**Kick-off: C-mount lens for traffic cameras**

Our traffic customers read number plates day and night with 2/3 inch, 5-megapixel cameras. Machine vision customers use the same cameras. Both want a fixed 16 mm lens, focused and stopped down by hand, locked, and then left alone for years. We plan 8,000 a year.

**Picture**
- Sensor 8.8 x 6.6 mm with 3.45 µm pixels; the lens must resolve them.
- f/1.4 or faster when open, f/16 or smaller when closed.
- Sharp from infinity down to 1 m.

**Fit**
- C mount: 1-32 UN 2A thread, image 17.526 mm behind the flange. The camera's thread is 4.5 mm deep. Behind it a 23 mm bore is free, but nothing may come within 8 mm of the image.
- The housing leaves a 60 mm circle round the axis and 80 mm ahead of the flange, locks included.
- Customers' M46 x 0.75 filters must screw on at the front.
- 350 g at most, since the lens hangs from the camera's thread on a shaking pole.

**Handling**
- Installers screw the lens in by its body or by either adjusting ring, with up to 2 N m.
- Each adjustment needs a firm stop at both ends.
- Once locked by hand, each must hold against 0.2 N m.
- Anything that sticks out must survive a 50 N knock.
- A repair bench must be able to reset infinity from outside.

**Environment**
-20 to +60 °C, inside a weatherproof housing.

**Cost**
110 euros ex works, glass included. Processes and suppliers are open.

# The design

All z positions are in mm forward of the camera flange, with the focus at its rear stop.

## What the brief turns into

1. **Focus travel and accuracy.** Going from infinity to 1 m moves the optics by f²/(u - f) = 256/984 = 0.26 mm. At f/1.2, a blur two pixels wide allows 6.9 µm x 1.2 = 8 µm of focus error either way. Travel is easy; holding 8 µm is the hard part.

2. **Loads.** A hand applies 2 N m to a ring that has reached its stop. A 50 N knock lands on whatever stands out furthest.

## Glass that leaves room for the camera

3. **Eleven spherical elements in seven groups, aimed at f/1.2.** f/1.2 passes (1.4/1.2)² = 1.36 times the light of f/1.4, which covers losses in coatings and at the rims. A negative front meniscus takes in the field and helps keep the last glass about 10 mm from the image. Moulded aspheres could save elements, but they need moulds and special measuring. The cost aim decides for spheres, which any optics shop can grind.

4. **Turned cells.** Each group sits by its ground rim in a bore 0.04 mm larger. The rear cell's 22.2 mm nose passes through the mount into the camera's 23 mm bore.

## Moving the optics without turning them

5. **Two threads and a key.** The cheapest focus turns the whole optical unit on one thread. Here that would spoil the iris: 47° of focusing would also turn the blades' base against their drive, out of 85° of iris travel. So a brass helicoid climbs a right-hand 0.5 mm thread in the barrel and drives the tube by a left-hand 1.5 mm thread. A key stops the tube from turning.

6. **A 2 mm lead.** 8 µm of focus is then 1.4°, or 0.56 mm at the grip's rim. A 4 mm lead would halve that. A 0.5 mm thread alone would need 2.6 turns for the same stroke, too many for a simple dog. The stroke is 234° or 1.3 mm: 0.1 mm past infinity, and the rest for 1 m and closer.

7. **A spring against play.** Lapped and coated threads keep an estimated 0.024 mm of play, three times the focus error allowed. A 1.1 mm wire spring, 25 mm across with two active coils, presses the optics forward. Its rate is 79,000 x 1.1⁴/(8 x 23.9³ x 2) = 0.53 N/mm. Squeezed from 29 to 7.4 mm it gives 11 N, about four times the weight of the whole lens.

## An iris that rides with the focus

8. **Ten blades on a 10.65 mm radius.** They are 4.8 mm wide, so open they leave 2 x (10.65 - 2.4) = 16.5 mm. A 43° swing closes them to 1 mm. The iris travels with the glass, and its drive pin slides along a notch in the iris ring as the lens is focused.

9. **An O-ring as bearing and brake.** A 1 mm cord in a 0.85 mm gap is squeezed 15%. It centres the iris ring and gives it a steady drag.

## Stops that take a hand

10. **A dog inside each grip.** The dogs meet cut-outs in fixed rims on the barrel and the mount, so pin, key and the grips' set screws are spared the 2 N m put on a grip. The focus dog is worst at the near end, where the grip has climbed 0.33 mm. About 0.98 mm² of contact remains, and 2 N m at 18.8 mm is 106 N, so it bears 108 MPa. 6063-T6 yields at 170 MPa or more.

11. **Thumbscrews onto the fixed barrel.** The O-ring's drag, an estimated 0.1 N m, can't meet 0.2 N m. An M2.5 screw at 0.05 N m presses with 0.05/(0.2 x 0.0025) = 100 N. With friction of 0.15 it holds 0.29 N m on the focus grip and 0.27 N m on the iris grip.

12. **Grips held by set screws.** Each grip can be turned on its ring and fixed again from outside. This is how infinity is set, over 0.3 mm either way.

## A front that clamps, shades and takes filters

13. **The baffle is also the front retaining ring.** If the bezel clamped the glass, a hand's 2 N m would land on it, four times the 0.5 N m that it is clamped with. So the bezel comes to rest on the end of the front cell, and a stepped baffle is screwed into it until the baffle's edge presses on the front glass. A 0.5 mm gap behind the baffle leaves room for the tolerances of glass and spacers. Baffle and filter share the M46 x 0.75 size. This saves a separate clamp ring.

    A hand on the bezel turns the optics against the key: 2 N m at 17.7 mm is 113 N. Acting 2 mm above the key's first thread, it bends the 2.3 mm neck to 190 MPa, about half of what the steel yields at. It dents the keyway by less than 0.01 mm, little beside its 0.06 mm of play.

## Materials and making at 8,000 a year

14. **Aluminium wherever the mass is.** The sleeve alone weighs 11 g; in brass it would weigh 33 g. Brass stays where it earns its weight: the mount, whose short thread must not seize in a camera over the years, the helicoid, which runs between two aluminium threads, and the iris drive ring.

- **Mount:** turned brass, drilled and milled, polished and chromed. A relief 1.2 mm wide and 24.3 mm across ends the thread at the flange.
- **Barrel, tube, cells, bezel, baffle, sleeve, spacers, retainer, iris base:** turned 6061, black anodised. The cells' bores step down from the loading end, so that one chucking cuts them. Castings would need the same bores and threads cut afterwards.
- **Iris ring:** turned 6061, hard anodised to run on the barrel.
- **Helicoid and drive ring:** turned brass. Both helicoid threads are cut in one chucking.
- **Grips:** one fluted 6063 extrusion with an inner rib that becomes the dog. In line with the dog the bore stays as extruded, 39.4 mm, so the rims are 38.6 mm to allow for its tolerance.
- **Blades:** blanked from 0.05 mm spring steel.
- **Snap ring and focus spring:** formed from spring wire.
- **Key, drive pin, thumbscrews:** turned free-cutting steel.
- **Bought:** glass, rivets, M2 set screws and mount screws, a 1.5 x 4 dowel, a 35 x 1 O-ring.

## Order of assembly

1. Load the rear cell and close it with its retainer.
2. Load the front cell and tighten the bezel on it to 2 N m, so that a hand turns it no further later. Then tighten the baffle on the glass to 0.5 N m.
3. Rivet the blade pins. Lay the blades in the iris base, then add drive ring and snap ring.
4. Press the dowel into the tube, insert the iris, clamp it with the rear cell, and screw on the helicoid.
5. Lay the focus grip on the barrel and screw the tube unit in through it. Fit key, sleeve and drive pin.
6. Fit O-ring, iris ring, iris grip, spring and mount.
7. With the iris closed to 1 mm, set the iris grip at its closed stop and tighten its screws to 0.04 N m.
8. Screw in the front cell by its bezel, to 2 N m. On a collimator, find infinity, turn the focus grip to 18° off its stop and fix it. Add the thumbscrews.

## Check against the brief

- **Resolution:** missed in the corners wide open, by the estimate; the rest to be tested. Estimated RMS spot radius wide open is 2.5 µm at the centre and 5 µm in the corners, so corners are softer at night: 2 x 5 = 10 µm is three pixels, against the two allowed. Before release the glass must be recomputed for 3.45 µm or less in the corners, if need be opening only to f/1.4, which gives up the extra light. The model still has the glass that is yet to be recomputed.
- **16 mm, f/1.4:** designed for 16.0 mm and f/1.2; to be tested.
- **f/16:** met; a 1 mm hole gives 1.2 x 16.5 = f/20.
- **Infinity to 1 m:** met; 0.26 mm needed, 1.2 mm available.
- **C mount:** met; the spigot is 4 mm long, in a thread 4.5 mm deep. Only 2.8 mm of it is threaded, about three full turns after the chamfer, because of the relief.
- **8 mm from the image:** met; 8.9 mm with the stroke shifted fully back.
- **Housing:** met; 55 mm across, of 60, with the thumbscrews half a turn loose, and 71.7 mm long, of 80, at the furthest setting.
- **M46 filters:** met; 2.3 mm of thread, and 3.7 mm of depth before the baffle.
- **350 g:** estimated at about 300 g; to be weighed.
- **2 N m:** met on both grips, the sleeve and the front bezel, which rests on the front cell and not on the glass; the key then carries the 2 N m at 190 MPa. The sleeve's three screw tips bear 35 N each on 0.39 mm², or 90 MPa; 6061-T6 yields at 240 MPa.
- **Stops:** met, at both ends of both rings; 108 MPa at the worst, against 170 MPa.
- **0.2 N m locked:** met by calculation, 0.27 N m at the weaker lock.
- **50 N knock:** met for strength by calculation, but a sideways knock there is 50 N x 27 mm = 1.35 N m, which turns a ring locked at 0.27 to 0.29 N m. At the outer end of the focus thumbscrew's head, 50 N x 4.8 mm over a 1.95 mm thread root gives 330 MPa, below the 400 MPa or so at which cold-drawn free-cutting steel yields. To keep knocks from turning the rings, the heads need a fixed guard before release, such as a collar on the sleeve that stands out further; the model has none yet.
- **Infinity from outside:** met; 0.3 mm either way, by the focus grip's set screws.
- **-20 to +60 °C:** to be tested, for grease drag and focus drift. In an aluminium camera the 17.5 mm from flange to image grow by 17.5 x 0.000023 x 40 = 0.016 mm from 20 to 60 °C, twice the focus error allowed, so the recomputed glass must offset this.
- **Years on a shaking pole:** to be tested by vibration; the thumbscrews have no thread locker, and need a locking patch if they work loose.
- **110 euros:** not costed; glass and turned parts must be quoted before release. Spherical glass, one extrusion for both grips and the clamping baffle serve it.

**Trade-offs.** Locking can shift the focus by an estimated 7 µm, nearly all of the 8 µm allowed, so the picture must be checked after locking. Only 1 µm is left for setting and heat, so this stays open: the focus lock must be changed to push its ring less to one side. The thin rings bend under their set screws, so the low torques matter. The lens has no seals; overlaps and grease keep dust out, and the housing does the rest.

design.py (build123d, millimetres) builds the pieces and their assembly, and ends with product, the parts list, where each made piece names the folder of its shop programs. Its other words: bodies: what moves as one, the first standing still; joins: how the copies of a body hold; joints: a tree, each at 0 in the pose drawn; after: joints that move first; holds_by: the pair that keeps a setting, or hand, or load; stops: copies that meet at the end of a range; loops: pins that close a linkage; couples: gears, screws, belts and cables; springs: their two ends; order: each copy with the way it comes from, and how far; show: about six seconds of the product at work; stands: false if it is held, hung or bolted down; mounted: what a wall, door or bench holds; comes_out: pulls right out; along: threaded on before the wire is fixed; part_of: the larger machine; yearly: how many are made in a year; spec: the ratings, loads, sizes and flows of such a product.

FILE: design.py
"""C-mount lens, 16 mm f/1.2, with a focus grip and an iris grip."""
from math import asin, copysign, cos, degrees, radians, sin, sqrt

from build123d import *


# Rings are drawn about Z, with z from the mount's flange forward, the focus at its rear stop, the iris open.
REAR_Z, FRONT_Z = -8.3, 70.1
EDGE = 0.2  # edge break
RUN, SLIP, END_PLAY = 0.06, 0.04, 0.1  # running and centring fits, off the shaft; end play
HARD_COAT = 0.03  # what the iris ring's coat takes from a fit
FINE, RELIEF = 0.5, 1.2  # pitch of the barrel threads and width of their reliefs
UNDERCUT, RECESS = 0.8, 0.2  # reliefs: under a male thread, over a female one
M1_6, M2, M2_5, M3 = 1.6, 2, 2.5, 3
PITCH = {M1_6: 0.35, M2: 0.4, M2_5: 0.45, M3: 0.5}

# Mount: C mount, 1-32 UN 2A, with the image 17.526 behind the flange
C_D, C_PITCH, C_LENGTH, C_RELIEF_D, C_BORE, C_BORE_Z = 25.4, 25.4 / 32, 4, 24.3, 22.6, 1
MOUNT_D, MOUNT_Z = 44, 4.8
BOLT_R, BOLT_ANGLES = 15.5, (45, 135, 225, 300)  # one is out of step, so that the mount fits one way only
BOLT_HOLE, BOLT_SINK, BOLT_HEAD = 2.4, 4.9, 4.48
BOLT_LENGTH, BOLT_KEY, BOLT_SOCKET = 6, 1.3, 0.8

# Grips and sleeve: each is held by three set screws, tightened to 0.08 N m in the focus grip, 0.04 in the iris grip and 0.02 in the sleeve
GRIP_D, COLLAR_D, GRIP_BEVEL = 44.5, 43.1, 0.7
GRIP_BORE, EXTRUDED_BORE, SLEEVE_BORE = 40, 39.4, 38
FLUTE_W, FLUTE_DEPTH, FLUTE_STEP = 1.1, 0.5, 10
SCREW_ANGLES = (90, 210, 330)  # set screws, each in a wide land
FLUTE_ANGLES = [a for a in range(0, 360, FLUTE_STEP) if a not in SCREW_ANGLES]
IRIS_GRIP, IRIS_RIBS, IRIS_SCREW_Z, IRIS_GRIP_TURN = (5, 20.3), (5, 19.1), 10.4, 1
FOCUS_GRIP, FOCUS_RIBS, FOCUS_SCREW_Z, FOCUS_GRIP_TURN = (33, 47.6), (34.3, 47.6), 39, -3
SLEEVE_D, SLEEVE, SLEEVE_SCREW_Z = 43, (20.5, 32.8), 25.7
SET_LENGTH, SET_SINK, SET_SLOT = 2.5, 2.3, (0.35, 0.7)
TRACK_W, TRACK_DEPTH = 2.4, 0.3  # groove for the tips of the grips' set screws
DIMPLE_D, DIMPLE_DEPTH = 1, 0.6  # the sleeve's set screws seat in countersunk dimples, and key it to the barrel
DIMPLE_SINK = DIMPLE_D + 2 * TRACK_DEPTH
LOCK_ANGLE, IRIS_LOCK_Z, FOCUS_LOCK_Z = SCREW_ANGLES[2], 16.2, 35.3  # a thumbscrew clamps each grip to the fixed barrel
LOCK_THREAD, LOCK_HEAD = 5, (6, 2.5)  # head: diameter, height

# Stops: a dog in each grip runs in a cut-out of a fixed rim; each grip is turned to its place before it is fixed
DOG_ANGLE, DOG_ARC = 125, 20
IRIS_DOG, FOCUS_DOG = (37.2, IRIS_GRIP[0], 7.5), (36.5, 36.5, 37.8)  # bore and two z
RIM_D, IRIS_RIM, FOCUS_RIM = 39, (MOUNT_Z, 7.6), (FOCUS_DOG[1] - EDGE, FOCUS_DOG[2])  # on the mount and on the barrel
STOP_D = EXTRUDED_BORE - 0.8  # the rims stay clear of the grips' bore, which is left as extruded in line with the dog

# Bezel and baffle: the bezel is tightened on the end of the front cell to 2 N m; the baffle is then tightened to 0.5 N m, which clamps the front glass
BEZEL_D, BEZEL_Z, NECK_D, CONE, CONE_BLEND = 50, 48.1, 42, (51.7, 59.4), 4
FILTER_D, FILTER_PITCH, FILTER_RELIEF = 46, 0.75, (65, 67.8)  # filter thread M46 x 0.75
BAFFLE_BORE, BAFFLE_STEPS, STEP_D, STEP_Z, BAFFLE_END = 35.6, 7, 1.3, 1, 66.4
BAFFLE_NOSE_D, BAFFLE_THREAD_Z, FILTER_THREAD_Z, BEZEL_THREAD_Z = 45, 64.8, 61, 53.5
SEAT_BORE, BAFFLE_GAP = 37.4, 0.5  # the bezel's lip rests on the front cell, clear of the glass and of the baffle

# Fixed barrel
BARREL_D, BARREL_BORE, BARREL_FLANGE, BARREL_HOLE, SHOULDER_Z = 37, 33.5, (3, 7), 27, 20.4
JOURNAL_D = BARREL_D - 0.1 - HARD_COAT  # the iris ring runs free here with its set screws tight
O_BORE, O_CORD, O_Z, O_GROOVE = 35, 1, 12.8, (35.3, 1.4)  # a greased O-ring centres and brakes the iris ring; groove: diameter, width
LOCK_TRACK = (3, 0.2)  # the iris thumbscrew bites below the journal: width, depth

# Focus: the helicoid climbs a right-hand thread and pushes the tube out by a left-hand one. Both are lapped in and run in damping grease
OUTER_D, OUTER, OUTER_END = 36, (28.4, 32.6), 35.8
INNER_D, INNER_PITCH, INNER, HUB_Z = 33, 1.5, (37, 42.4), FOCUS_RIM[1] + 0.3
FOCUS_LEAD, FOCUS_TURN = FINE + INNER_PITCH, 234
STROKE = FOCUS_LEAD * FOCUS_TURN / 360  # 1.3: infinity is sharp at 0.1, and 0.8 m at 0.4
ADJUST = 0.3  # the stroke can be shifted so far either way, to set infinity
KEY_D, KEY_HEIGHT, KEY_THREAD, KEY_Z = 4.5, 2, 4.2, 24

# Moving tube and lens cells
TUBE, GUIDE_Z, WAIST_D, WAIST_Z = (7.5, 43), 26.5, 30.8, 36.5
REAR_THREAD_D, REAR_THREAD, REAR_NOSE_D, RETAINER_D, RETAINER_THREAD_Z = 31, (8.4, 10.8), 22.2, 21, 11
FRONT_THREAD_D, FRONT_THREAD, PILOT_D = 28, (31, 35.5), 24
HEAD_D, HEAD_THREAD_D, HEAD_THREAD, CELL = 39.2, 40, (48.9, 53), (21.2, 58.2)
CELL_SPANNER, HELICOID_SPANNER = (13.5, 1.5, 2.5), (18.1, 1.5, 2)  # holes for a pin spanner: radius, diameter, depth
NOTCH_W, NOTCH_DEPTH = 1.5, 0.8

SPRING_D, SPRING_WIRE, SPRING_COILS, SPRING_FREE, SPRING = 25, 1.1, 2, 29, (C_BORE_Z, REAR_THREAD[0])

# Iris: ten blades, each lying over the next; 16.5 mm open is f/1.2
APERTURE, CLOSED, BLADES, BLADE_W, BLADE_T, BLADE_ARC = 16.5, 1, 10, 4.8, 0.05, 138
BLADE_R = (APERTURE + BLADE_W) / 2  # circle of the pivots
PIVOT_Z, BLADE_RISE = 15.26, 0.5  # a blade rises over its neighbours from pivot to sliding pin
RIVET_D, RIVET_LENGTH, RIVET_SHANK, RIVET_HEAD, RIVET_HOLE = 1, 1.2, 0.7, 0.04, 1.1
BASE_D, BASE, BASE_BORE, FLOOR_Z, POCKET_D = 30, (13.9, 21.7), 17, 15.2, 26.6
DOWEL_D, DOWEL_LENGTH, DOWEL_HOLE, DOWEL_R, DOWEL_Z, DOWEL_ANGLE = 1.5, 4, 1.48, 12.5, 20.8, 90  # it keys the base to the tube
DRIVE_D, DRIVE, SLOT_END_R, SLOT_DEPTH = 28, (15.9, 19.1), 11.3, 1.3
WIRE_D, WIRE_GAP, WIRE_GROOVE_D, WIRE_GROOVE = 0.6, 30, 28.5, (19.15, 19.85)
WIRE_R = (WIRE_GROOVE_D - WIRE_D) / 2
BASE_NOTCH = (DOWEL_ANGLE, DOWEL_D + 0.1, WIRE_GROOVE[1])  # angle, width, z of its floor
PIN_D, PIN_LENGTH, PIN_THREAD, PIN_Z = 2.2, 5.8, 3.6, sum(DRIVE) / 2
IRIS_RING_D, IRIS_RING, FORK_Z = GRIP_BORE - SLIP - HARD_COAT, (IRIS_RIM[1] + END_PLAY, SHOULDER_Z - END_PLAY), 14.5
DRIVER_SLOT, SCREW_RELIEF = (1, 0.6), 1  # slots and thread reliefs of the turned screws
BLADE_SWING = 2 * degrees(asin((APERTURE - CLOSED) / 4 / BLADE_R))
IRIS_TURN, WINDOW_SPARE = 85, 4  # of the grip, for that swing of the blades; the pin stays clear of its windows' ends
PIN_ANGLE = 180 - IRIS_TURN / 2
SLOT_ANGLES = [PIN_ANGLE + (k + 0.5) * 360 / BLADES for k in range(BLADES)]
PIVOT_ANGLES = [a - BLADE_ARC for a in SLOT_ANGLES]
FORKS = {"iris pin": (PIN_ANGLE, 2.3, FORK_Z), "thumbscrew": (LOCK_ANGLE + IRIS_GRIP_TURN, 3.8, FORK_Z)}  # notches in the iris ring
IRIS_CUT = (*IRIS_RIM, DOG_ANGLE + IRIS_GRIP_TURN, DOG_ARC + IRIS_TURN)  # the rims' cut-outs: two z, first angle, arc
FOCUS_CUT = (*FOCUS_RIM, DOG_ANGLE + FOCUS_GRIP_TURN, DOG_ARC + FOCUS_TURN)

# Glass, f = 16.0: diameter, front vertex z, front radius, thickness, rear radius, index, Abbe number.
# A radius is positive if its centre lies toward the image
GLASS = {
    1: (37, 63.2, 48, 1.8, 17.2, 1.70, 56),
    2: (27, 51, -68, 9, -40.4, 1.83, 43),
    3: (25, 41, 28.3, 7.2, -26, 1.83, 43),
    4: (25, 33.8, -26, 1.2, 0, 1.58, 41),
    5: (21, 29, -37.8, 4.1, -15.2, 1.57, 56),
    6: (21, 24.9, -15.2, 1.2, 22.8, 1.70, 30),
    7: (20, 11.5, 253, 1.2, 59, 1.60, 38),
    8: (20, 10.3, 59, 3.7, -29.4, 1.83, 43),
    9: (19, 6.3, 22.9, 3.1, 0, 1.83, 43),
    10: (18, 1, -88, 1.2, 11.1, 1.81, 25),
    11: (18, -0.2, 11.1, 7, 128, 1.83, 43),
}
CEMENTED = (3, 5, 7, 10)  # each to the next
GLASS_DENSITY = 4  # each crown and flint has its own; this is their mean
FRONT_FLAT = {2: 24.4, 5: 19, 10: 16}  # hollow faces are ground flat outside these diameters
REAR_FLAT = {1: 26, 6: 17.4, 11: 14.8}
SPACERS = {1: 24.6, 2: 23, 4: 19.2, 8: 18, 9: 16.2}  # the element ahead of each spacer: its bore
FRONT_LIP, FRONT_BORE_Z, REAR_LIP, RETAINER_BORE = 17.6, 49.5, 15, 18


def sag(radius, d):
    return radius and radius - copysign(sqrt(radius**2 - d**2 / 4), radius)


def front_face(n, d):
    """z of element n's front face at diameter d."""
    return GLASS[n][1] - sag(GLASS[n][2], min(d, FRONT_FLAT.get(n, d)))


def rear_face(n, d):
    return GLASS[n][1] - GLASS[n][3] - sag(GLASS[n][4], min(d, REAR_FLAT.get(n, d)))


def behind(z):
    """Where a cell's bore widens: clear behind the glass or spacer that ends at z."""
    return round(z - EDGE, 1)


BAFFLE_Z = front_face(1, BAFFLE_BORE)
RETAINER = (front_face(7, RETAINER_BORE), BASE[0] - 2 * EDGE)


def steps(z, *lands):
    """Corners (diameter, z) of a stepped face that starts at z; a land is (diameter, z of its front end)."""
    starts = [z, *(end for _, end in lands)]
    return [corner for start, (d, end) in zip(starts, lands) for corner in ((d, start), (d, end))]


def track(d, z, w=TRACK_W, depth=TRACK_DEPTH):
    """Two lands: up to and through a groove at z."""
    return (d, z - w / 2), (d - 2 * depth, z + w / 2)


def profile(outside, inside, bevels=None, blend=None):
    """Half section of a turned piece. Square edges are broken by EDGE, or as bevels says (0: sharp)."""
    corners = outside + inside[::-1]
    points = [Vector(d / 2, z) for d, z in corners]
    with BuildSketch(Plane.XZ) as half:
        Polygon(*points, align=None)
        for corner, before, at, after in zip(corners, points[-1:] + points, points, points[1:] + points):
            a, b = at - before, after - at
            square = at.X > 0 and a.cross(b).Z > 0 and abs(a.dot(b)) < 1e-6 and min(a.length, b.length) > 0.35
            if size := (bevels or {}).get(corner, EDGE * square):
                chamfer(half.vertices().sort_by_distance(at)[0], size)
            if size := (blend or {}).get(corner):
                fillet(half.vertices().sort_by_distance(at)[0], size)
    return half.sketch


def radial(angle, r, z):
    """A place at radius r whose own z points outward."""
    return Rot(0, 0, angle) * Pos(r, 0, z) * Rot(0, 90, 0)


def tap_radially(d, r, z, angles, depth, sink=None):
    with Locations(*[radial(a, r, z) for a in angles]):
        CounterSinkHole(d / 2, sink / 2, depth, 90) if sink else Hole(d / 2, depth)


def window(bore, gap, stroke=0):
    """The cut across a wall that the iris pin swings in: x of its floor, and its two z."""
    floor = bore / 2 * cos(radians(IRIS_TURN / 2 + WINDOW_SPARE) + asin(PIN_D / bore))
    return -floor, PIN_Z - PIN_D / 2 - gap, PIN_Z + PIN_D / 2 + gap + stroke


BARREL_WINDOW, TUBE_WINDOW, BASE_WINDOW = window(BARREL_BORE, 0.5, STROKE), window(BASE_D, 0.3), window(DRIVE_D, 0.3)


def cut_window(floor, z0, z1):
    with Locations((floor, 0, z0)):
        Box(GRIP_D, GRIP_D, z1 - z0, align=(Align.MAX, Align.CENTER, Align.MIN), mode=Mode.SUBTRACT)


def cut_sector(d, z0, z1, angle, arc):
    with Locations(Pos(0, 0, z0) * Rot(0, 0, angle)):
        Cylinder(d / 2, z1 - z0, arc, align=None, mode=Mode.SUBTRACT)


def cut_notch(angle, w, floor):
    """A radial notch, open to the front."""
    with Locations(Pos(0, 0, floor) * Rot(0, 0, angle)):
        Box(GRIP_D, w, GRIP_D, align=(Align.MIN, Align.CENTER, Align.MIN), mode=Mode.SUBTRACT)


def cut_driver_slot(top, w, depth):
    with Locations((0, 0, top)):
        Box(2 * KEY_D, w, 2 * depth, mode=Mode.SUBTRACT)


def cut_spanner_holes(z, r, d, depth):
    with Locations((r, 0, z), (-r, 0, z)):
        Hole(d / 2, depth)


def make_mount():
    with BuildPart() as mount:
        outside = steps(-C_LENGTH, (C_D, -RELIEF), (C_RELIEF_D, 0), (MOUNT_D, MOUNT_Z), (STOP_D, IRIS_RIM[1]))
        inside = steps(-C_LENGTH, (C_BORE, C_BORE_Z), (SPRING_D + 1, BARREL_FLANGE[0]), (BARREL_D, IRIS_RIM[1]))
        revolve(profile(outside, inside, {(C_D, -C_LENGTH): 0.5, (MOUNT_D, MOUNT_Z): 0.5}), Axis.Z)
        with Locations(*[Rot(0, 0, a) * Pos(BOLT_R, 0) * Rot(180, 0, 0) for a in BOLT_ANGLES]):
            CounterSinkHole(BOLT_HOLE / 2, BOLT_SINK / 2, MOUNT_Z, 90)
        cut_sector(GRIP_D, *IRIS_CUT)
    return mount.part


def make_barrel():
    rear, flange = BARREL_FLANGE
    with BuildPart() as barrel:
        outside = steps(rear, *track(JOURNAL_D, O_Z, O_GROOVE[1], (JOURNAL_D - O_GROOVE[0]) / 2), *track(JOURNAL_D, IRIS_LOCK_Z, *LOCK_TRACK),
                        (JOURNAL_D, SHOULDER_Z), (SLEEVE_BORE - RUN, SLEEVE[1]), (RIM_D, FOCUS_RIM[0]))
        outside += steps(FOCUS_DOG[1], (STOP_D, FOCUS_RIM[1]))
        inside = steps(rear, (BARREL_HOLE, flange), (BARREL_BORE, OUTER[0] - RELIEF), (OUTER_D + RECESS, OUTER[0]),
                       (OUTER_D, OUTER[1]), (OUTER_D + RECESS, FOCUS_RIM[1]))
        revolve(profile(outside, inside, {(SLEEVE_BORE - RUN, SHOULDER_Z): 0}), Axis.Z)
        with Locations(*[Rot(0, 0, a) * Pos(BOLT_R, 0, flange) for a in BOLT_ANGLES]):
            Cylinder(M2 / 2, flange - rear, align=(Align.CENTER, Align.CENTER, Align.MAX), mode=Mode.SUBTRACT)
        with Locations(*[radial(a, (SLEEVE_BORE - RUN) / 2, SLEEVE_SCREW_Z) for a in SCREW_ANGLES]):
            CounterSinkHole(DIMPLE_D / 2, DIMPLE_SINK / 2, DIMPLE_DEPTH, 90)
        cut_window(*BARREL_WINDOW)
        with BuildSketch(Plane.YZ):  # keyway
            with Locations((0, KEY_Z + STROKE / 2)):
                SlotCenterToCenter(STROKE + 2 * ADJUST, KEY_D, rotation=90)
        extrude(amount=RIM_D, mode=Mode.SUBTRACT)
        cut_sector(GRIP_D, *FOCUS_CUT)
    return barrel.part


def make_sleeve():
    with BuildPart() as sleeve:
        revolve(profile(steps(SLEEVE[0], (SLEEVE_D, SLEEVE[1])), steps(SLEEVE[0], (SLEEVE_BORE, SLEEVE[1]))), Axis.Z)
        tap_radially(M2, SLEEVE_D / 2, SLEEVE_SCREW_Z, SCREW_ANGLES, 3, SET_SINK)
    return sleeve.part


def grip(ends, ribs, screw_z, lock_z, dog):
    """A ribbed ring, with a plain collar on the sleeve's side and the stop dog in its bore."""
    bore, dog_rear, dog_front = dog
    behind_dog = [(GRIP_BORE, dog_rear)] if dog_rear > ends[0] else []
    crown = [(COLLAR_D, ribs[0]), (GRIP_D, ribs[0] + GRIP_BEVEL), (GRIP_D, ribs[1] - GRIP_BEVEL), (COLLAR_D, ribs[1])]
    outside = list(dict.fromkeys([(COLLAR_D, ends[0]), *crown, (COLLAR_D, ends[1])]))
    with BuildPart() as ring:
        revolve(profile(outside, steps(ends[0], *behind_dog, (bore, dog_front), (GRIP_BORE, ends[1]))), Axis.Z)
        cut_sector(EXTRUDED_BORE, *ends, DOG_ANGLE + DOG_ARC, 360 - DOG_ARC)
        with BuildSketch(Plane.XY.offset(ribs[0])):
            with Locations(*[Rot(0, 0, a) * Pos(GRIP_D / 2, 0) for a in FLUTE_ANGLES]):
                Rectangle(2 * FLUTE_DEPTH, FLUTE_W)
        extrude(amount=ribs[1] - ribs[0], mode=Mode.SUBTRACT)
        tap_radially(M2, GRIP_D / 2, screw_z, SCREW_ANGLES, 3, SET_SINK)
        tap_radially(M2_5, GRIP_D / 2, lock_z, [LOCK_ANGLE], 3)
    return ring.part


def make_iris_grip():
    return grip(IRIS_GRIP, IRIS_RIBS, IRIS_SCREW_Z, IRIS_LOCK_Z, IRIS_DOG)


def make_focus_grip():
    return grip(FOCUS_GRIP, FOCUS_RIBS, FOCUS_SCREW_Z, FOCUS_LOCK_Z, FOCUS_DOG)


def make_iris_ring():
    rear, front = IRIS_RING
    with BuildPart() as ring:
        outside = steps(rear, *track(IRIS_RING_D, IRIS_SCREW_Z), (IRIS_RING_D, front))
        revolve(profile(outside, steps(rear, (BARREL_D, front))), Axis.Z)
        for notch in FORKS.values():
            cut_notch(*notch)
    return ring.part


def make_helicoid():
    rear, front = INNER
    with BuildPart() as ring:
        outside = steps(OUTER[0], (OUTER_D, OUTER_END), (OUTER_D - UNDERCUT, HUB_Z),
                        (GRIP_BORE - RUN - 2 * TRACK_DEPTH, FOCUS_SCREW_Z + TRACK_W / 2), (GRIP_BORE - RUN, front))
        inside = steps(OUTER[0], (INNER_D + RECESS, rear), (INNER_D, front))
        revolve(profile(outside, inside, {(OUTER_D, OUTER[0]): 0.4}), Axis.Z)
        cut_spanner_holes(front, *HELICOID_SPANNER)
    return ring.part


def make_tube():
    rear, front = TUBE
    with BuildPart() as tube:
        outside = steps(rear, (BARREL_BORE - RUN, GUIDE_Z), (WAIST_D, WAIST_Z), (INNER_D, front))
        inside = steps(rear, (REAR_THREAD_D, REAR_THREAD[1]), (REAR_THREAD_D + RECESS, REAR_THREAD[1] + RELIEF), (BASE_D, BASE[1]),
                       (PILOT_D, FRONT_THREAD[0] - RELIEF), (FRONT_THREAD_D + RECESS, FRONT_THREAD[0]), (FRONT_THREAD_D, FRONT_THREAD[1]),
                       (FRONT_THREAD_D + RECESS, front))
        revolve(profile(outside, inside, {(INNER_D, front): 1}), Axis.Z)
        cut_window(*TUBE_WINDOW)
        tap_radially(M3, BARREL_BORE / 2, KEY_Z, [0], 6)
        with Locations(radial(DOWEL_ANGLE, BARREL_BORE / 2, DOWEL_Z)):
            Hole(DOWEL_HOLE / 2, DOWEL_LENGTH)
    return tube.part


def make_front_cell():
    rear, front = CELL
    with BuildPart() as cell:
        outside = steps(rear, (PILOT_D - SLIP, FRONT_THREAD[0]), (FRONT_THREAD_D, FRONT_THREAD[1]), (FRONT_THREAD_D - UNDERCUT, TUBE[1]),
                        (HEAD_D, HEAD_THREAD[0]), (HEAD_THREAD_D, HEAD_THREAD[1]), (HEAD_D, front))
        inside = steps(rear, (FRONT_LIP, rear_face(6, FRONT_LIP)), (GLASS[5][0], behind(rear_face(4, GLASS[4][0]))),
                       (GLASS[3][0], behind(rear_face(2, GLASS[3][0]))), (GLASS[2][0], FRONT_BORE_Z), (GLASS[1][0], front))
        revolve(profile(outside, inside), Axis.Z)
    return cell.part

def make_rear_cell():
    lip = (REAR_LIP, rear_face(11, REAR_LIP))
    with BuildPart() as cell:
        outside = steps(REAR_Z, (REAR_NOSE_D, REAR_THREAD[0]), (REAR_THREAD_D, REAR_THREAD[1]), (BASE_D - SLIP, BASE[0]))
        inside = steps(REAR_Z, lip, (GLASS[10][0], behind(front_face(10, SPACERS[9]))), (GLASS[9][0], behind(front_face(9, SPACERS[8]))),
                       (GLASS[7][0], RETAINER_THREAD_Z - RELIEF), (RETAINER_D + RECESS, RETAINER_THREAD_Z), (RETAINER_D, BASE[0]))
        revolve(profile(outside, inside, {lip: 0}), Axis.Z)
        cut_spanner_holes(REAR_THREAD[0], *CELL_SPANNER)
    return cell.part

def make_retainer():
    rear, front = RETAINER
    with BuildPart() as ring:
        revolve(profile(steps(rear, (RETAINER_D, front)), steps(rear, (RETAINER_BORE, front)), {(RETAINER_BORE, z): 0 for z in RETAINER}), Axis.Z)
        for angle in (0, 180):
            cut_notch(angle, NOTCH_W, front - NOTCH_DEPTH)
    return ring.part


def make_spacer(n):
    """The ring behind element n; 2 and 4 lie in the bore of the next element. The edges of its bore bear on the glass."""
    bore = SPACERS[n]
    rear, front = front_face(n + 1, bore), rear_face(n, max(bore, REAR_FLAT.get(n, 0)))
    with BuildPart() as ring:
        outside = steps(rear, (GLASS[n + 1 if n in (2, 4) else n][0] - SLIP, front))
        revolve(profile(outside, steps(rear, (bore, front)), {(bore, rear): 0, (bore, front): 0}), Axis.Z)
    return ring.part


def make_bezel():
    with BuildPart() as bezel:
        outside = steps(BEZEL_Z, (NECK_D, CONE[0])) + steps(CONE[1], (BEZEL_D, FRONT_Z))
        inside = steps(BEZEL_Z, (HEAD_THREAD_D, BEZEL_THREAD_Z), (HEAD_THREAD_D + RECESS, CELL[1]), (SEAT_BORE, BAFFLE_Z - BAFFLE_GAP),
                       (FILTER_D + RECESS, FILTER_THREAD_Z),
                       (FILTER_D, FILTER_RELIEF[0]), (FILTER_D + RECESS, FILTER_RELIEF[1]), (FILTER_D, FRONT_Z))
        revolve(profile(outside, inside, blend={(NECK_D, CONE[0]): CONE_BLEND}), Axis.Z)
    return bezel.part


def make_baffle():
    with BuildPart() as baffle:
        outside = steps(BAFFLE_Z, (FILTER_D, BAFFLE_THREAD_Z), (BAFFLE_NOSE_D, BAFFLE_END))
        inside = steps(BAFFLE_Z, *[(BAFFLE_BORE + k * STEP_D, BAFFLE_END - (BAFFLE_STEPS - 1 - k) * STEP_Z) for k in range(BAFFLE_STEPS)])
        revolve(profile(outside, inside, {(FILTER_D, BAFFLE_Z): 0.5, (BAFFLE_BORE, BAFFLE_Z): 0}), Axis.Z)  # the sharp edge bears on the glass
        for angle in (0, 180):
            cut_notch(angle, NOTCH_W, BAFFLE_END - NOTCH_DEPTH)
    return baffle.part


def make_iris_base():
    rear, front = BASE
    with BuildPart() as base:
        inside = steps(rear, (BASE_BORE, FLOOR_Z), (POCKET_D, DRIVE[0]), (DRIVE_D, WIRE_GROOVE[0]), (WIRE_GROOVE_D, WIRE_GROOVE[1]), (DRIVE_D, front))
        sharp = [(POCKET_D, DRIVE[0]), *[(DRIVE_D, z) for z in WIRE_GROOVE]]  # the drive ring's seat and the snap ring's groove
        revolve(profile(steps(rear, (BASE_D - SLIP, front)), inside, dict.fromkeys(sharp, 0)), Axis.Z)
        with Locations(*[Rot(0, 0, a) * Pos(BLADE_R, 0, rear) for a in PIVOT_ANGLES]):
            Hole(RIVET_HOLE / 2, FLOOR_Z - rear)
        cut_window(*BASE_WINDOW)
        cut_notch(*BASE_NOTCH)
    return base.part


def make_drive_ring():
    rear, front = DRIVE
    with BuildPart() as ring:
        revolve(profile(steps(rear, (DRIVE_D - RUN, front)), steps(rear, (BASE_BORE, front))), Axis.Z)
        with BuildSketch(Plane.XY.offset(rear)):
            with Locations(*[Rot(0, 0, a) for a in SLOT_ANGLES]):
                SlotCenterPoint((BASE_BORE / 2, 0), (SLOT_END_R, 0), RIVET_HOLE)
        extrude(amount=SLOT_DEPTH, mode=Mode.SUBTRACT)
        tap_radially(M1_6, DRIVE_D / 2, PIN_Z, [PIN_ANGLE], 6)
    return ring.part


def make_blade():
    with BuildPart() as blade:
        with BuildSketch():
            SlotArc(CenterArc((0, 0), BLADE_R, -BLADE_ARC / 2, BLADE_ARC, mode=Mode.PRIVATE), BLADE_W)
            with PolarLocations(BLADE_R, 2, -BLADE_ARC / 2, 2 * BLADE_ARC):
                Circle(RIVET_SHANK / 2, mode=Mode.SUBTRACT)
        extrude(amount=BLADE_T)
    return blade.part


def make_snap_ring():
    with BuildPart() as ring:
        with BuildSketch(Plane.XZ.rotated((0, 0, WIRE_GAP / 2))):
            with Locations((WIRE_R, WIRE_GROOVE[0] + WIRE_D / 2)):
                Circle(WIRE_D / 2)
        revolve(axis=Axis.Z, revolution_arc=360 - WIRE_GAP)
    return ring.part


def make_focus_spring():
    length = SPRING[1] - SPRING[0]
    with BuildPart() as spring:  # its coils are drawn as a tube
        Cylinder(SPRING_D / 2, length, align=(Align.CENTER, Align.CENTER, Align.MIN))
        Hole(SPRING_D / 2 - SPRING_WIRE)
    return spring.part


def screw(d, length, head_d, height):
    """Half section of a turned screw: its shoulder at z = 0, with a relief under it."""
    outside = steps(-length, (d, -SCREW_RELIEF), (round(d - 1.4 * PITCH[d], 1), 0), (head_d, height))
    return profile(outside, [(0, -length), (0, height)], {(d, -length): 0.3})


def make_guide_key():
    with BuildPart() as key:
        revolve(screw(M3, KEY_THREAD, KEY_D - RUN, KEY_HEIGHT), Axis.Z)
        cut_driver_slot(KEY_HEIGHT, *DRIVER_SLOT)
    return key.part


def make_iris_pin():
    with BuildPart() as pin:
        revolve(screw(M1_6, PIN_THREAD, PIN_D, PIN_LENGTH), Axis.Z)
        cut_driver_slot(PIN_LENGTH, *DRIVER_SLOT)
    return pin.part


def make_thumbscrew():
    with BuildPart() as thumbscrew:  # the head is knurled on the lathe, and drawn smooth
        revolve(screw(M2_5, LOCK_THREAD, *LOCK_HEAD), Axis.Z)
    return thumbscrew.part


# Bought parts
def make_lens(n):
    d = GLASS[n][0] - SLIP
    with BuildPart() as lens:
        with BuildSketch(Plane.XZ):
            with BuildLine():
                for face, flat, radius in ((front_face, FRONT_FLAT.get(n), GLASS[n][2]), (rear_face, REAR_FLAT.get(n), GLASS[n][4])):
                    arc = [(x / 2, face(n, x)) for x in (0, (flat or d) / 2, flat or d)]
                    ThreePointArc(*arc) if radius else Line(arc[0], arc[2])
                    if flat:
                        Line(arc[2], (d / 2, arc[2][1]))
                for x in (0, d):
                    Line((x / 2, front_face(n, x)), (x / 2, rear_face(n, x)))
            make_face()
        revolve(axis=Axis.Z)
        if n in (6, 11):  # clears the corner of its seat
            chamfer(lens.edges().filter_by(GeomType.CIRCLE).group_by(Axis.Z)[0].sort_by(SortBy.RADIUS)[-1], EDGE)
    return lens.part


def make_set_screw():
    with BuildPart() as grub:
        revolve(profile(steps(-SET_LENGTH, (M2, 0)), [(0, -SET_LENGTH), (0, 0)], {(M2, -SET_LENGTH): 0.5}), Axis.Z)
        cut_driver_slot(0, *SET_SLOT)
    return grub.part


def make_mount_screw():
    with BuildPart() as bolt:
        revolve(profile([(M2, -BOLT_LENGTH), (M2, (M2 - BOLT_HEAD) / 2), (BOLT_HEAD, 0)], [(0, -BOLT_LENGTH), (0, 0)]), Axis.Z)
        with BuildSketch():
            RegularPolygon(BOLT_KEY / 2, 6, major_radius=False)
        extrude(amount=-BOLT_SOCKET, mode=Mode.SUBTRACT)
    return bolt.part


def make_dowel():
    with BuildPart() as dowel:
        Cylinder(DOWEL_D / 2, DOWEL_LENGTH, align=(Align.CENTER, Align.CENTER, Align.MIN))
        chamfer(dowel.edges().filter_by(GeomType.CIRCLE), DOWEL_D / 10)
    return dowel.part


def make_o_ring():
    with BuildPart() as ring:
        Torus((O_BORE + O_CORD) / 2, O_CORD / 2)
    return ring.part


def make_rivet():
    """As set: its shoulder at z = 0, with the blade above it and the pin below."""
    with BuildPart() as rivet:
        outside = steps(-RIVET_LENGTH, (RIVET_D, 0), (RIVET_SHANK, BLADE_T), (RIVET_D, BLADE_T + RIVET_HEAD))
        revolve(profile(outside, [(0, -RIVET_LENGTH), (0, BLADE_T + RIVET_HEAD)]), Axis.Z)
    return rivet.part


def thread(male, d, pitch, start, end, **more):
    return {"male": male, "d": d, "pitch": pitch, "from": [0, 0, start], "to": [0, 0, end], **more}


THREADS = {
    "Mount": [thread(True, C_D, C_PITCH, -C_LENGTH, -RELIEF)],
    "Barrel": [thread(False, OUTER_D, FINE, *OUTER)],
    "Helicoid": [thread(True, OUTER_D, FINE, OUTER[0], OUTER_END), thread(False, INNER_D, INNER_PITCH, *INNER, left=True)],
    "Tube": [thread(True, INNER_D, INNER_PITCH, WAIST_Z, TUBE[1], left=True), thread(False, REAR_THREAD_D, FINE, TUBE[0], REAR_THREAD[1]),
             thread(False, FRONT_THREAD_D, FINE, *FRONT_THREAD)],
    "Front cell": [thread(True, FRONT_THREAD_D, FINE, *FRONT_THREAD), thread(True, HEAD_THREAD_D, FINE, *HEAD_THREAD)],
    "Rear cell": [thread(True, REAR_THREAD_D, FINE, *REAR_THREAD), thread(False, RETAINER_D, FINE, RETAINER_THREAD_Z, BASE[0])],
    "Retainer": [thread(True, RETAINER_D, FINE, *RETAINER)],
    "Bezel": [thread(False, HEAD_THREAD_D, FINE, BEZEL_Z, BEZEL_THREAD_Z), thread(False, FILTER_D, FILTER_PITCH, FILTER_THREAD_Z, FRONT_Z)],
    "Baffle": [thread(True, FILTER_D, FILTER_PITCH, BAFFLE_Z, BAFFLE_THREAD_Z)],
    "Guide key": [thread(True, M3, PITCH[M3], -KEY_THREAD, -SCREW_RELIEF)],
    "Iris pin": [thread(True, M1_6, PITCH[M1_6], -PIN_THREAD, -SCREW_RELIEF)],
    "Thumbscrew": [thread(True, M2_5, PITCH[M2_5], -LOCK_THREAD, -SCREW_RELIEF)],
}

POSE = Location((0, 0, BEZEL_D / 2), (90, 0, 0))
FOCUS_POSE, IRIS_POSE = POSE * Rot(0, 0, FOCUS_GRIP_TURN), POSE * Rot(0, 0, IRIS_GRIP_TURN)
FOCUS_SCREWS = [FOCUS_POSE * radial(a, (GRIP_BORE - RUN) / 2 - TRACK_DEPTH + SET_LENGTH, FOCUS_SCREW_Z) for a in SCREW_ANGLES]
IRIS_SCREWS = [IRIS_POSE * radial(a, IRIS_RING_D / 2 - TRACK_DEPTH + SET_LENGTH, IRIS_SCREW_Z) for a in SCREW_ANGLES]
SLEEVE_SCREWS = [POSE * radial(a, (SLEEVE_BORE - RUN) / 2 - TRACK_DEPTH + SET_LENGTH, SLEEVE_SCREW_Z) for a in SCREW_ANGLES]
FOCUS_LOCK = FOCUS_POSE * radial(LOCK_ANGLE, RIM_D / 2 + LOCK_THREAD, FOCUS_LOCK_Z)
IRIS_LOCK = IRIS_POSE * radial(LOCK_ANGLE, JOURNAL_D / 2 - LOCK_TRACK[1] + LOCK_THREAD, IRIS_LOCK_Z)
KEY = POSE * radial(0, (BARREL_BORE - RUN) / 2, KEY_Z)
PIN = POSE * radial(PIN_ANGLE, (DRIVE_D - RUN) / 2, PIN_Z)
DOWEL = POSE * radial(DOWEL_ANGLE, DOWEL_R, DOWEL_Z)
SPRING_SEATS = [POSE * Pos(0, 0, z) for z in SPRING]
BOLTS = [POSE * Rot(0, 0, a) * Pos(BOLT_R, 0, (BOLT_SINK - BOLT_HEAD) / 2) * Rot(180, 0, 0) for a in BOLT_ANGLES]
# The blades curve over each other; they are drawn flat and leaning
BLADE_LEAN = degrees(asin(BLADE_RISE / 2 / BLADE_R / sin(radians(BLADE_ARC / 2))))
LEAVES = [POSE * Rot(0, 0, a + BLADE_ARC / 2) * Pos(0, 0, PIVOT_Z + BLADE_RISE / 2) * Rot(BLADE_LEAN, 0, 0) for a in PIVOT_ANGLES]
PIVOTS = [POSE * Rot(0, 0, a) * Pos(BLADE_R, 0, PIVOT_Z) for a in PIVOT_ANGLES]
SLIDERS = [POSE * Rot(0, 0, a) * Pos(BLADE_R, 0, PIVOT_Z + BLADE_RISE + BLADE_T) * Rot(180, 0, 0) for a in SLOT_ANGLES]

if __name__ == "__main__":
    blade, rivet, set_screw = make_blade(), make_rivet(), make_set_screw()
    thumbscrew, mount_screw = make_thumbscrew(), make_mount_screw()
    assembly = Compound(children=[
        POSE * make_mount(),  # Mount-1
        POSE * make_barrel(),  # Barrel-1
        POSE * make_sleeve(),  # Sleeve-1
        POSE * make_helicoid(),  # Helicoid-1
        FOCUS_POSE * make_focus_grip(),  # Focus grip-1
        POSE * make_iris_ring(),  # Iris ring-1
        IRIS_POSE * make_iris_grip(),  # Iris grip-1
        POSE * make_tube(),  # Tube-1
        POSE * make_front_cell(),  # Front cell-1
        POSE * make_rear_cell(),  # Rear cell-1
        POSE * make_retainer(),  # Retainer-1
        POSE * make_bezel(),  # Bezel-1
        POSE * make_baffle(),  # Baffle-1
        POSE * make_spacer(1),  # Spacer 1-1
        POSE * make_spacer(2),  # Spacer 2-1
        POSE * make_spacer(4),  # Spacer 4-1
        POSE * make_spacer(8),  # Spacer 8-1
        POSE * make_spacer(9),  # Spacer 9-1
        POSE * make_lens(1),  # Lens 1-1
        POSE * make_lens(2),  # Lens 2-1
        POSE * make_lens(3),  # Lens 3-1
        POSE * make_lens(4),  # Lens 4-1
        POSE * make_lens(5),  # Lens 5-1
        POSE * make_lens(6),  # Lens 6-1
        POSE * make_lens(7),  # Lens 7-1
        POSE * make_lens(8),  # Lens 8-1
        POSE * make_lens(9),  # Lens 9-1
        POSE * make_lens(10),  # Lens 10-1
        POSE * make_lens(11),  # Lens 11-1
        POSE * make_iris_base(),  # Iris base-1
        POSE * make_drive_ring(),  # Drive ring-1
        POSE * make_snap_ring(),  # Snap ring-1
        PIN * make_iris_pin(),  # Iris pin-1
        KEY * make_guide_key(),  # Guide key-1
        SPRING_SEATS[0] * make_focus_spring(),  # Focus spring-1
        DOWEL * make_dowel(),  # Dowel-1
        POSE * Pos(0, 0, O_Z) * make_o_ring(),  # O-ring-1
        *[place * blade for place in LEAVES],  # Blade
        *[place * rivet for place in PIVOTS + SLIDERS],  # Rivet
        *[place * set_screw for place in FOCUS_SCREWS + IRIS_SCREWS + SLEEVE_SCREWS],  # Set screw
        *[place * thumbscrew for place in (FOCUS_LOCK, IRIS_LOCK)],  # Thumbscrew
        *[place * mount_screw for place in BOLTS],  # Mount screw
    ])


def spot(place):
    return list(place.position)


def way(place):
    return list(place.z_axis.direction)


def made(name, material="aluminium 6061-T6", finish="black anodised", **more):
    return {name: {"folder": name.lower().replace(" ", "_"), "material": material, "finish": finish, "threads": THREADS.get(name, []), **more}}


def glass(n):
    first = n - 1 if n - 1 in CEMENTED else n
    kind = "cemented doublet" if first in CEMENTED else "lens element"
    return {"bought": f"coated {kind}, {GLASS[n][0]} mm", "material": "glass", "finish": "clear",
            "grams": round(GLASS_DENSITY * make_lens(n).volume / 1000, 1)}


def put(*copies, source=None, travel=40):
    return {"put": list(copies), "from": source or AHEAD, "travel": travel}


def screw_in(name, places, first=1):
    return [put(f"{name}-{k}", source=way(place), travel=12) for k, place in enumerate(places, first)]


AXIS, AHEAD, BEHIND = spot(POSE), [0, -1, 0], [0, 1, 0]
BRASS, STEEL, EACH_BLADE = "brass C360", "free-cutting steel 11SMnPb30", range(1, BLADES + 1)
LOCKED = [("Rear cell-1", "Tube-1"), ("Front cell-1", "Tube-1"), ("Bezel-1", "Front cell-1"), ("Baffle-1", "Bezel-1"), ("Retainer-1", "Rear cell-1"),
          ("Guide key-1", "Tube-1"), ("Iris pin-1", "Drive ring-1"), *[(f"Mount screw-{k + 1}", "Barrel-1") for k in range(len(BOLTS))],
          *[(f"Set screw-{3 * n + k}", ring) for n, ring in enumerate(("Focus grip-1", "Iris grip-1", "Sleeve-1")) for k in (1, 2, 3)]]  # a drop of weak thread locker

product = {
    "name": "C-mount lens 16 mm f/1.2",
    "yearly": 8000,
    "pieces": {
        **made("Mount", BRASS, "chrome"), **made("Barrel"), **made("Sleeve"), **made("Helicoid", BRASS, "brass"),
        **made("Focus grip", "aluminium 6063-T6"), **made("Iris grip", "aluminium 6063-T6"), **made("Iris ring"),
        **made("Tube"), **made("Front cell"), **made("Rear cell"), **made("Retainer"), **made("Bezel"), **made("Baffle"),
        **{name: piece for n in SPACERS for name, piece in made(f"Spacer {n}").items()},
        **made("Iris base"), **made("Drive ring", BRASS, "black oxide"), **made("Iris pin", STEEL, "blackened steel"),
        **made("Blade", "spring steel", "blackened steel", flexible=True), **made("Snap ring", "spring steel", "blackened steel", flexible=True),
        **made("Guide key", STEEL, "blackened steel"), **made("Thumbscrew", STEEL, "nickel"), **made("Focus spring", "spring steel", "blackened steel"),
        **{f"Lens {n}": glass(n) for n in GLASS},
        "Rivet": {"bought": f"shoulder rivet {RIVET_D} x {RIVET_LENGTH}", "material": "brass C260", "finish": "brass"},  # headed to order
        "Set screw": {"bought": "slotted set screw with cup point ISO 7436 M2x2.5", "material": "steel C45", "finish": "blackened steel",
                      "threads": [thread(True, M2, PITCH[M2], 0, -SET_LENGTH)]},  # its steel is class 14H, and its cup is drawn flat
        "Mount screw": {"bought": "ISO10642 M2x6"},
        "Dowel": {"bought": f"ISO2338 {DOWEL_D}x{DOWEL_LENGTH}"},
        "O-ring": {"bought": f"ORING {O_BORE}x{O_CORD}", "material": "rubber NBR"},
    },
    "bodies": {
        "frame": ["Mount-1", "Barrel-1", "Sleeve-1"],
        "focus ring": ["Helicoid-1", "Focus grip-1", "Set screw-1", "Set screw-2", "Set screw-3"],
        "iris ring": ["Iris ring-1", "Iris grip-1", "Set screw-4", "Set screw-5", "Set screw-6"],
        "optics": ["Tube-1", "Front cell-1", "Rear cell-1", "Retainer-1", "Bezel-1", "Baffle-1", "Iris base-1", "Dowel-1", "Snap ring-1", "Guide key-1",
                   *[f"Spacer {n}-1" for n in SPACERS], *[f"Lens {n}-1" for n in GLASS]],
        "drive ring": ["Drive ring-1", "Iris pin-1"],
        "focus thumbscrew": ["Thumbscrew-1"],
        "iris thumbscrew": ["Thumbscrew-2"],
        **{f"blade {k}": [f"Blade-{k}", f"Rivet-{k}", f"Rivet-{k + BLADES}"] for k in EACH_BLADE},
    },
    "joins": [*[[*pair, "glue"] for pair in LOCKED], ["Snap ring-1", "Iris base-1", "snap"], ["Dowel-1", "Tube-1", "press"],
              *[[f"Rivet-{k + end}", f"Blade-{k}", "stake"] for k in EACH_BLADE for end in (0, BLADES)]],

    "joints": [
        {"name": "focus", "type": "screw", "on": "frame", "moves": "focus ring", "at": AXIS, "axis": AHEAD, "pitch": FINE, "range": [0, FOCUS_TURN],
         "after": {"focus lock": 180}, "holds_by": ["Thumbscrew-1", "Barrel-1"]},
        {"name": "helicoid", "type": "screw", "on": "focus ring", "moves": "optics", "at": AXIS, "axis": AHEAD, "pitch": -INNER_PITCH},
        {"name": "iris", "type": "hinge", "on": "frame", "moves": "iris ring", "at": spot(POSE * Pos(0, 0, IRIS_SCREW_Z)), "axis": AHEAD, "range": [0, IRIS_TURN],
         "after": {"iris lock": 180}, "holds_by": ["Thumbscrew-2", "Barrel-1"]},
        {"name": "drive", "type": "hinge", "on": "optics", "moves": "drive ring", "at": spot(POSE * Pos(0, 0, PIN_Z)), "axis": AHEAD},
        *[{"name": f"{name} lock", "type": "screw", "on": f"{name} ring", "moves": f"{name} thumbscrew", "at": spot(place), "axis": way(place),
           "pitch": PITCH[M2_5], "range": [0, 9 * 360], "comes_out": True} for name, place in (("focus", FOCUS_LOCK), ("iris", IRIS_LOCK))],
        *[{"name": f"swing {k}", "type": "hinge", "on": "optics", "moves": f"blade {k}", "at": spot(place), "axis": AHEAD} for k, place in enumerate(PIVOTS, 1)],
    ],
    # No gearing: the pin lies in a notch of the iris ring, and slides along it as the lens is focused
    "couples": [{"follows": "drive", "drive": "iris", "ratio": 1, "between": ["Iris pin-1", "Iris ring-1"]}],

    "loops": [
        {"between": ["frame", "optics"], "type": "slot", "at": spot(KEY * Pos(0, 0, KEY_HEIGHT / 2)), "axis": way(KEY), "along": AHEAD},
        *[{"between": ["drive ring", f"blade {k}"], "type": "slot", "at": spot(place), "axis": AHEAD, "along": list(place.x_axis.direction)}
          for k, place in enumerate(SLIDERS, 1)],
    ],
    "springs": [{"copy": "Focus spring-1", "from": ["frame", spot(SPRING_SEATS[0])], "to": ["optics", spot(SPRING_SEATS[1])]}],
    "stops": [*[{"joint": "focus", "at": at, "between": ["Focus grip-1", "Barrel-1"]} for at in (0, FOCUS_TURN)],
              *[{"joint": "iris", "at": at, "between": ["Iris grip-1", "Mount-1"]} for at in (0, IRIS_TURN)]],
    # Threaded pieces are screwed in, the rivets go in plain and are then staked, and the last blades are tucked under the first
    "order": [
        {"group": "rear group", "steps": [put("Rear cell-1"), put("Lens 10-1", "Lens 11-1"), put("Spacer 9-1"), put("Lens 9-1"), put("Spacer 8-1"),
                                          put("Lens 7-1", "Lens 8-1"), put("Retainer-1")]},
        {"group": "front group", "steps": [put("Front cell-1"), put("Lens 5-1", "Lens 6-1"), put("Spacer 4-1"), put("Lens 3-1", "Lens 4-1"), put("Spacer 2-1"),
                                           put("Lens 2-1"), put("Spacer 1-1"), put("Lens 1-1"), put("Bezel-1"), put("Baffle-1")]},
        *[{"group": f"leaf {k}", "steps": [put(f"Blade-{k}"), put(f"Rivet-{k}", source=BEHIND, travel=5), put(f"Rivet-{k + BLADES}", travel=5)]} for k in EACH_BLADE],
        {"group": "iris", "steps": [put("Iris base-1"), *[put(f"@leaf {k}", travel=12) for k in reversed(EACH_BLADE)], put("Drive ring-1"), put("Snap ring-1")]},
        {"group": "core", "steps": [put("Tube-1"), put("Dowel-1", source=way(DOWEL), travel=6), put("@iris", source=BEHIND), put("@rear group", source=BEHIND), put("Helicoid-1")]},
        put("Barrel-1"), put("Focus grip-1"), put("@core", travel=60), *screw_in("Guide key", [KEY]),
        put("Sleeve-1", source=BEHIND, travel=50), *screw_in("Set screw", SLEEVE_SCREWS, 7), *screw_in("Iris pin", [PIN]),
        *[put(copy, source=BEHIND) for copy in ("O-ring-1", "Iris ring-1", "Iris grip-1", "Focus spring-1", "Mount-1")], *screw_in("Mount screw", BOLTS),
        *screw_in("Set screw", IRIS_SCREWS, 4), put("@front group", travel=50),
        *screw_in("Set screw", FOCUS_SCREWS),  # on the collimator: with infinity sharp, the grip is fixed 18 degrees off its stop, 0.2 off the sleeve
        *screw_in("Thumbscrew", [FOCUS_LOCK, IRIS_LOCK]),
    ],
    "show": [
        {"move": {"focus lock": 180, "iris lock": 180}, "seconds": 0.5},
        {"move": {"focus": FOCUS_TURN}, "seconds": 1.5},
        {"move": {"focus": 70}, "seconds": 1},
        {"move": {"iris": IRIS_TURN}, "seconds": 1.5},
        {"move": {"iris": 30}, "seconds": 1},
        {"move": {"focus lock": 0, "iris lock": 0}, "seconds": 0.5},
    ],
    "stands": False,
    "mounted": ["Mount-1"],
    "part_of": "camera",
    "spec": {"size": [BEZEL_D, FRONT_Z - REAR_Z, BEZEL_D], "grams": 280, "mates": [["Mount-1", "1-32"], ["Bezel-1", "M46x0.75"]],
             "work": [{"drive": "iris", "by": "finger", "out": "swing 1", "travel": BLADE_SWING, "newtons": 0.5}],
             "loads": [*[{"joint": joint, "newton_metres": 2} for joint in ("focus", "iris")],  # the lens is screwed into the camera by its grips
                       {"on": "Thumbscrew-2", "newtons": 50, "way": AHEAD, "at": spot(IRIS_LOCK * Pos(0, 0, LOCK_HEAD[1] / 2))}]},  # a knock
}
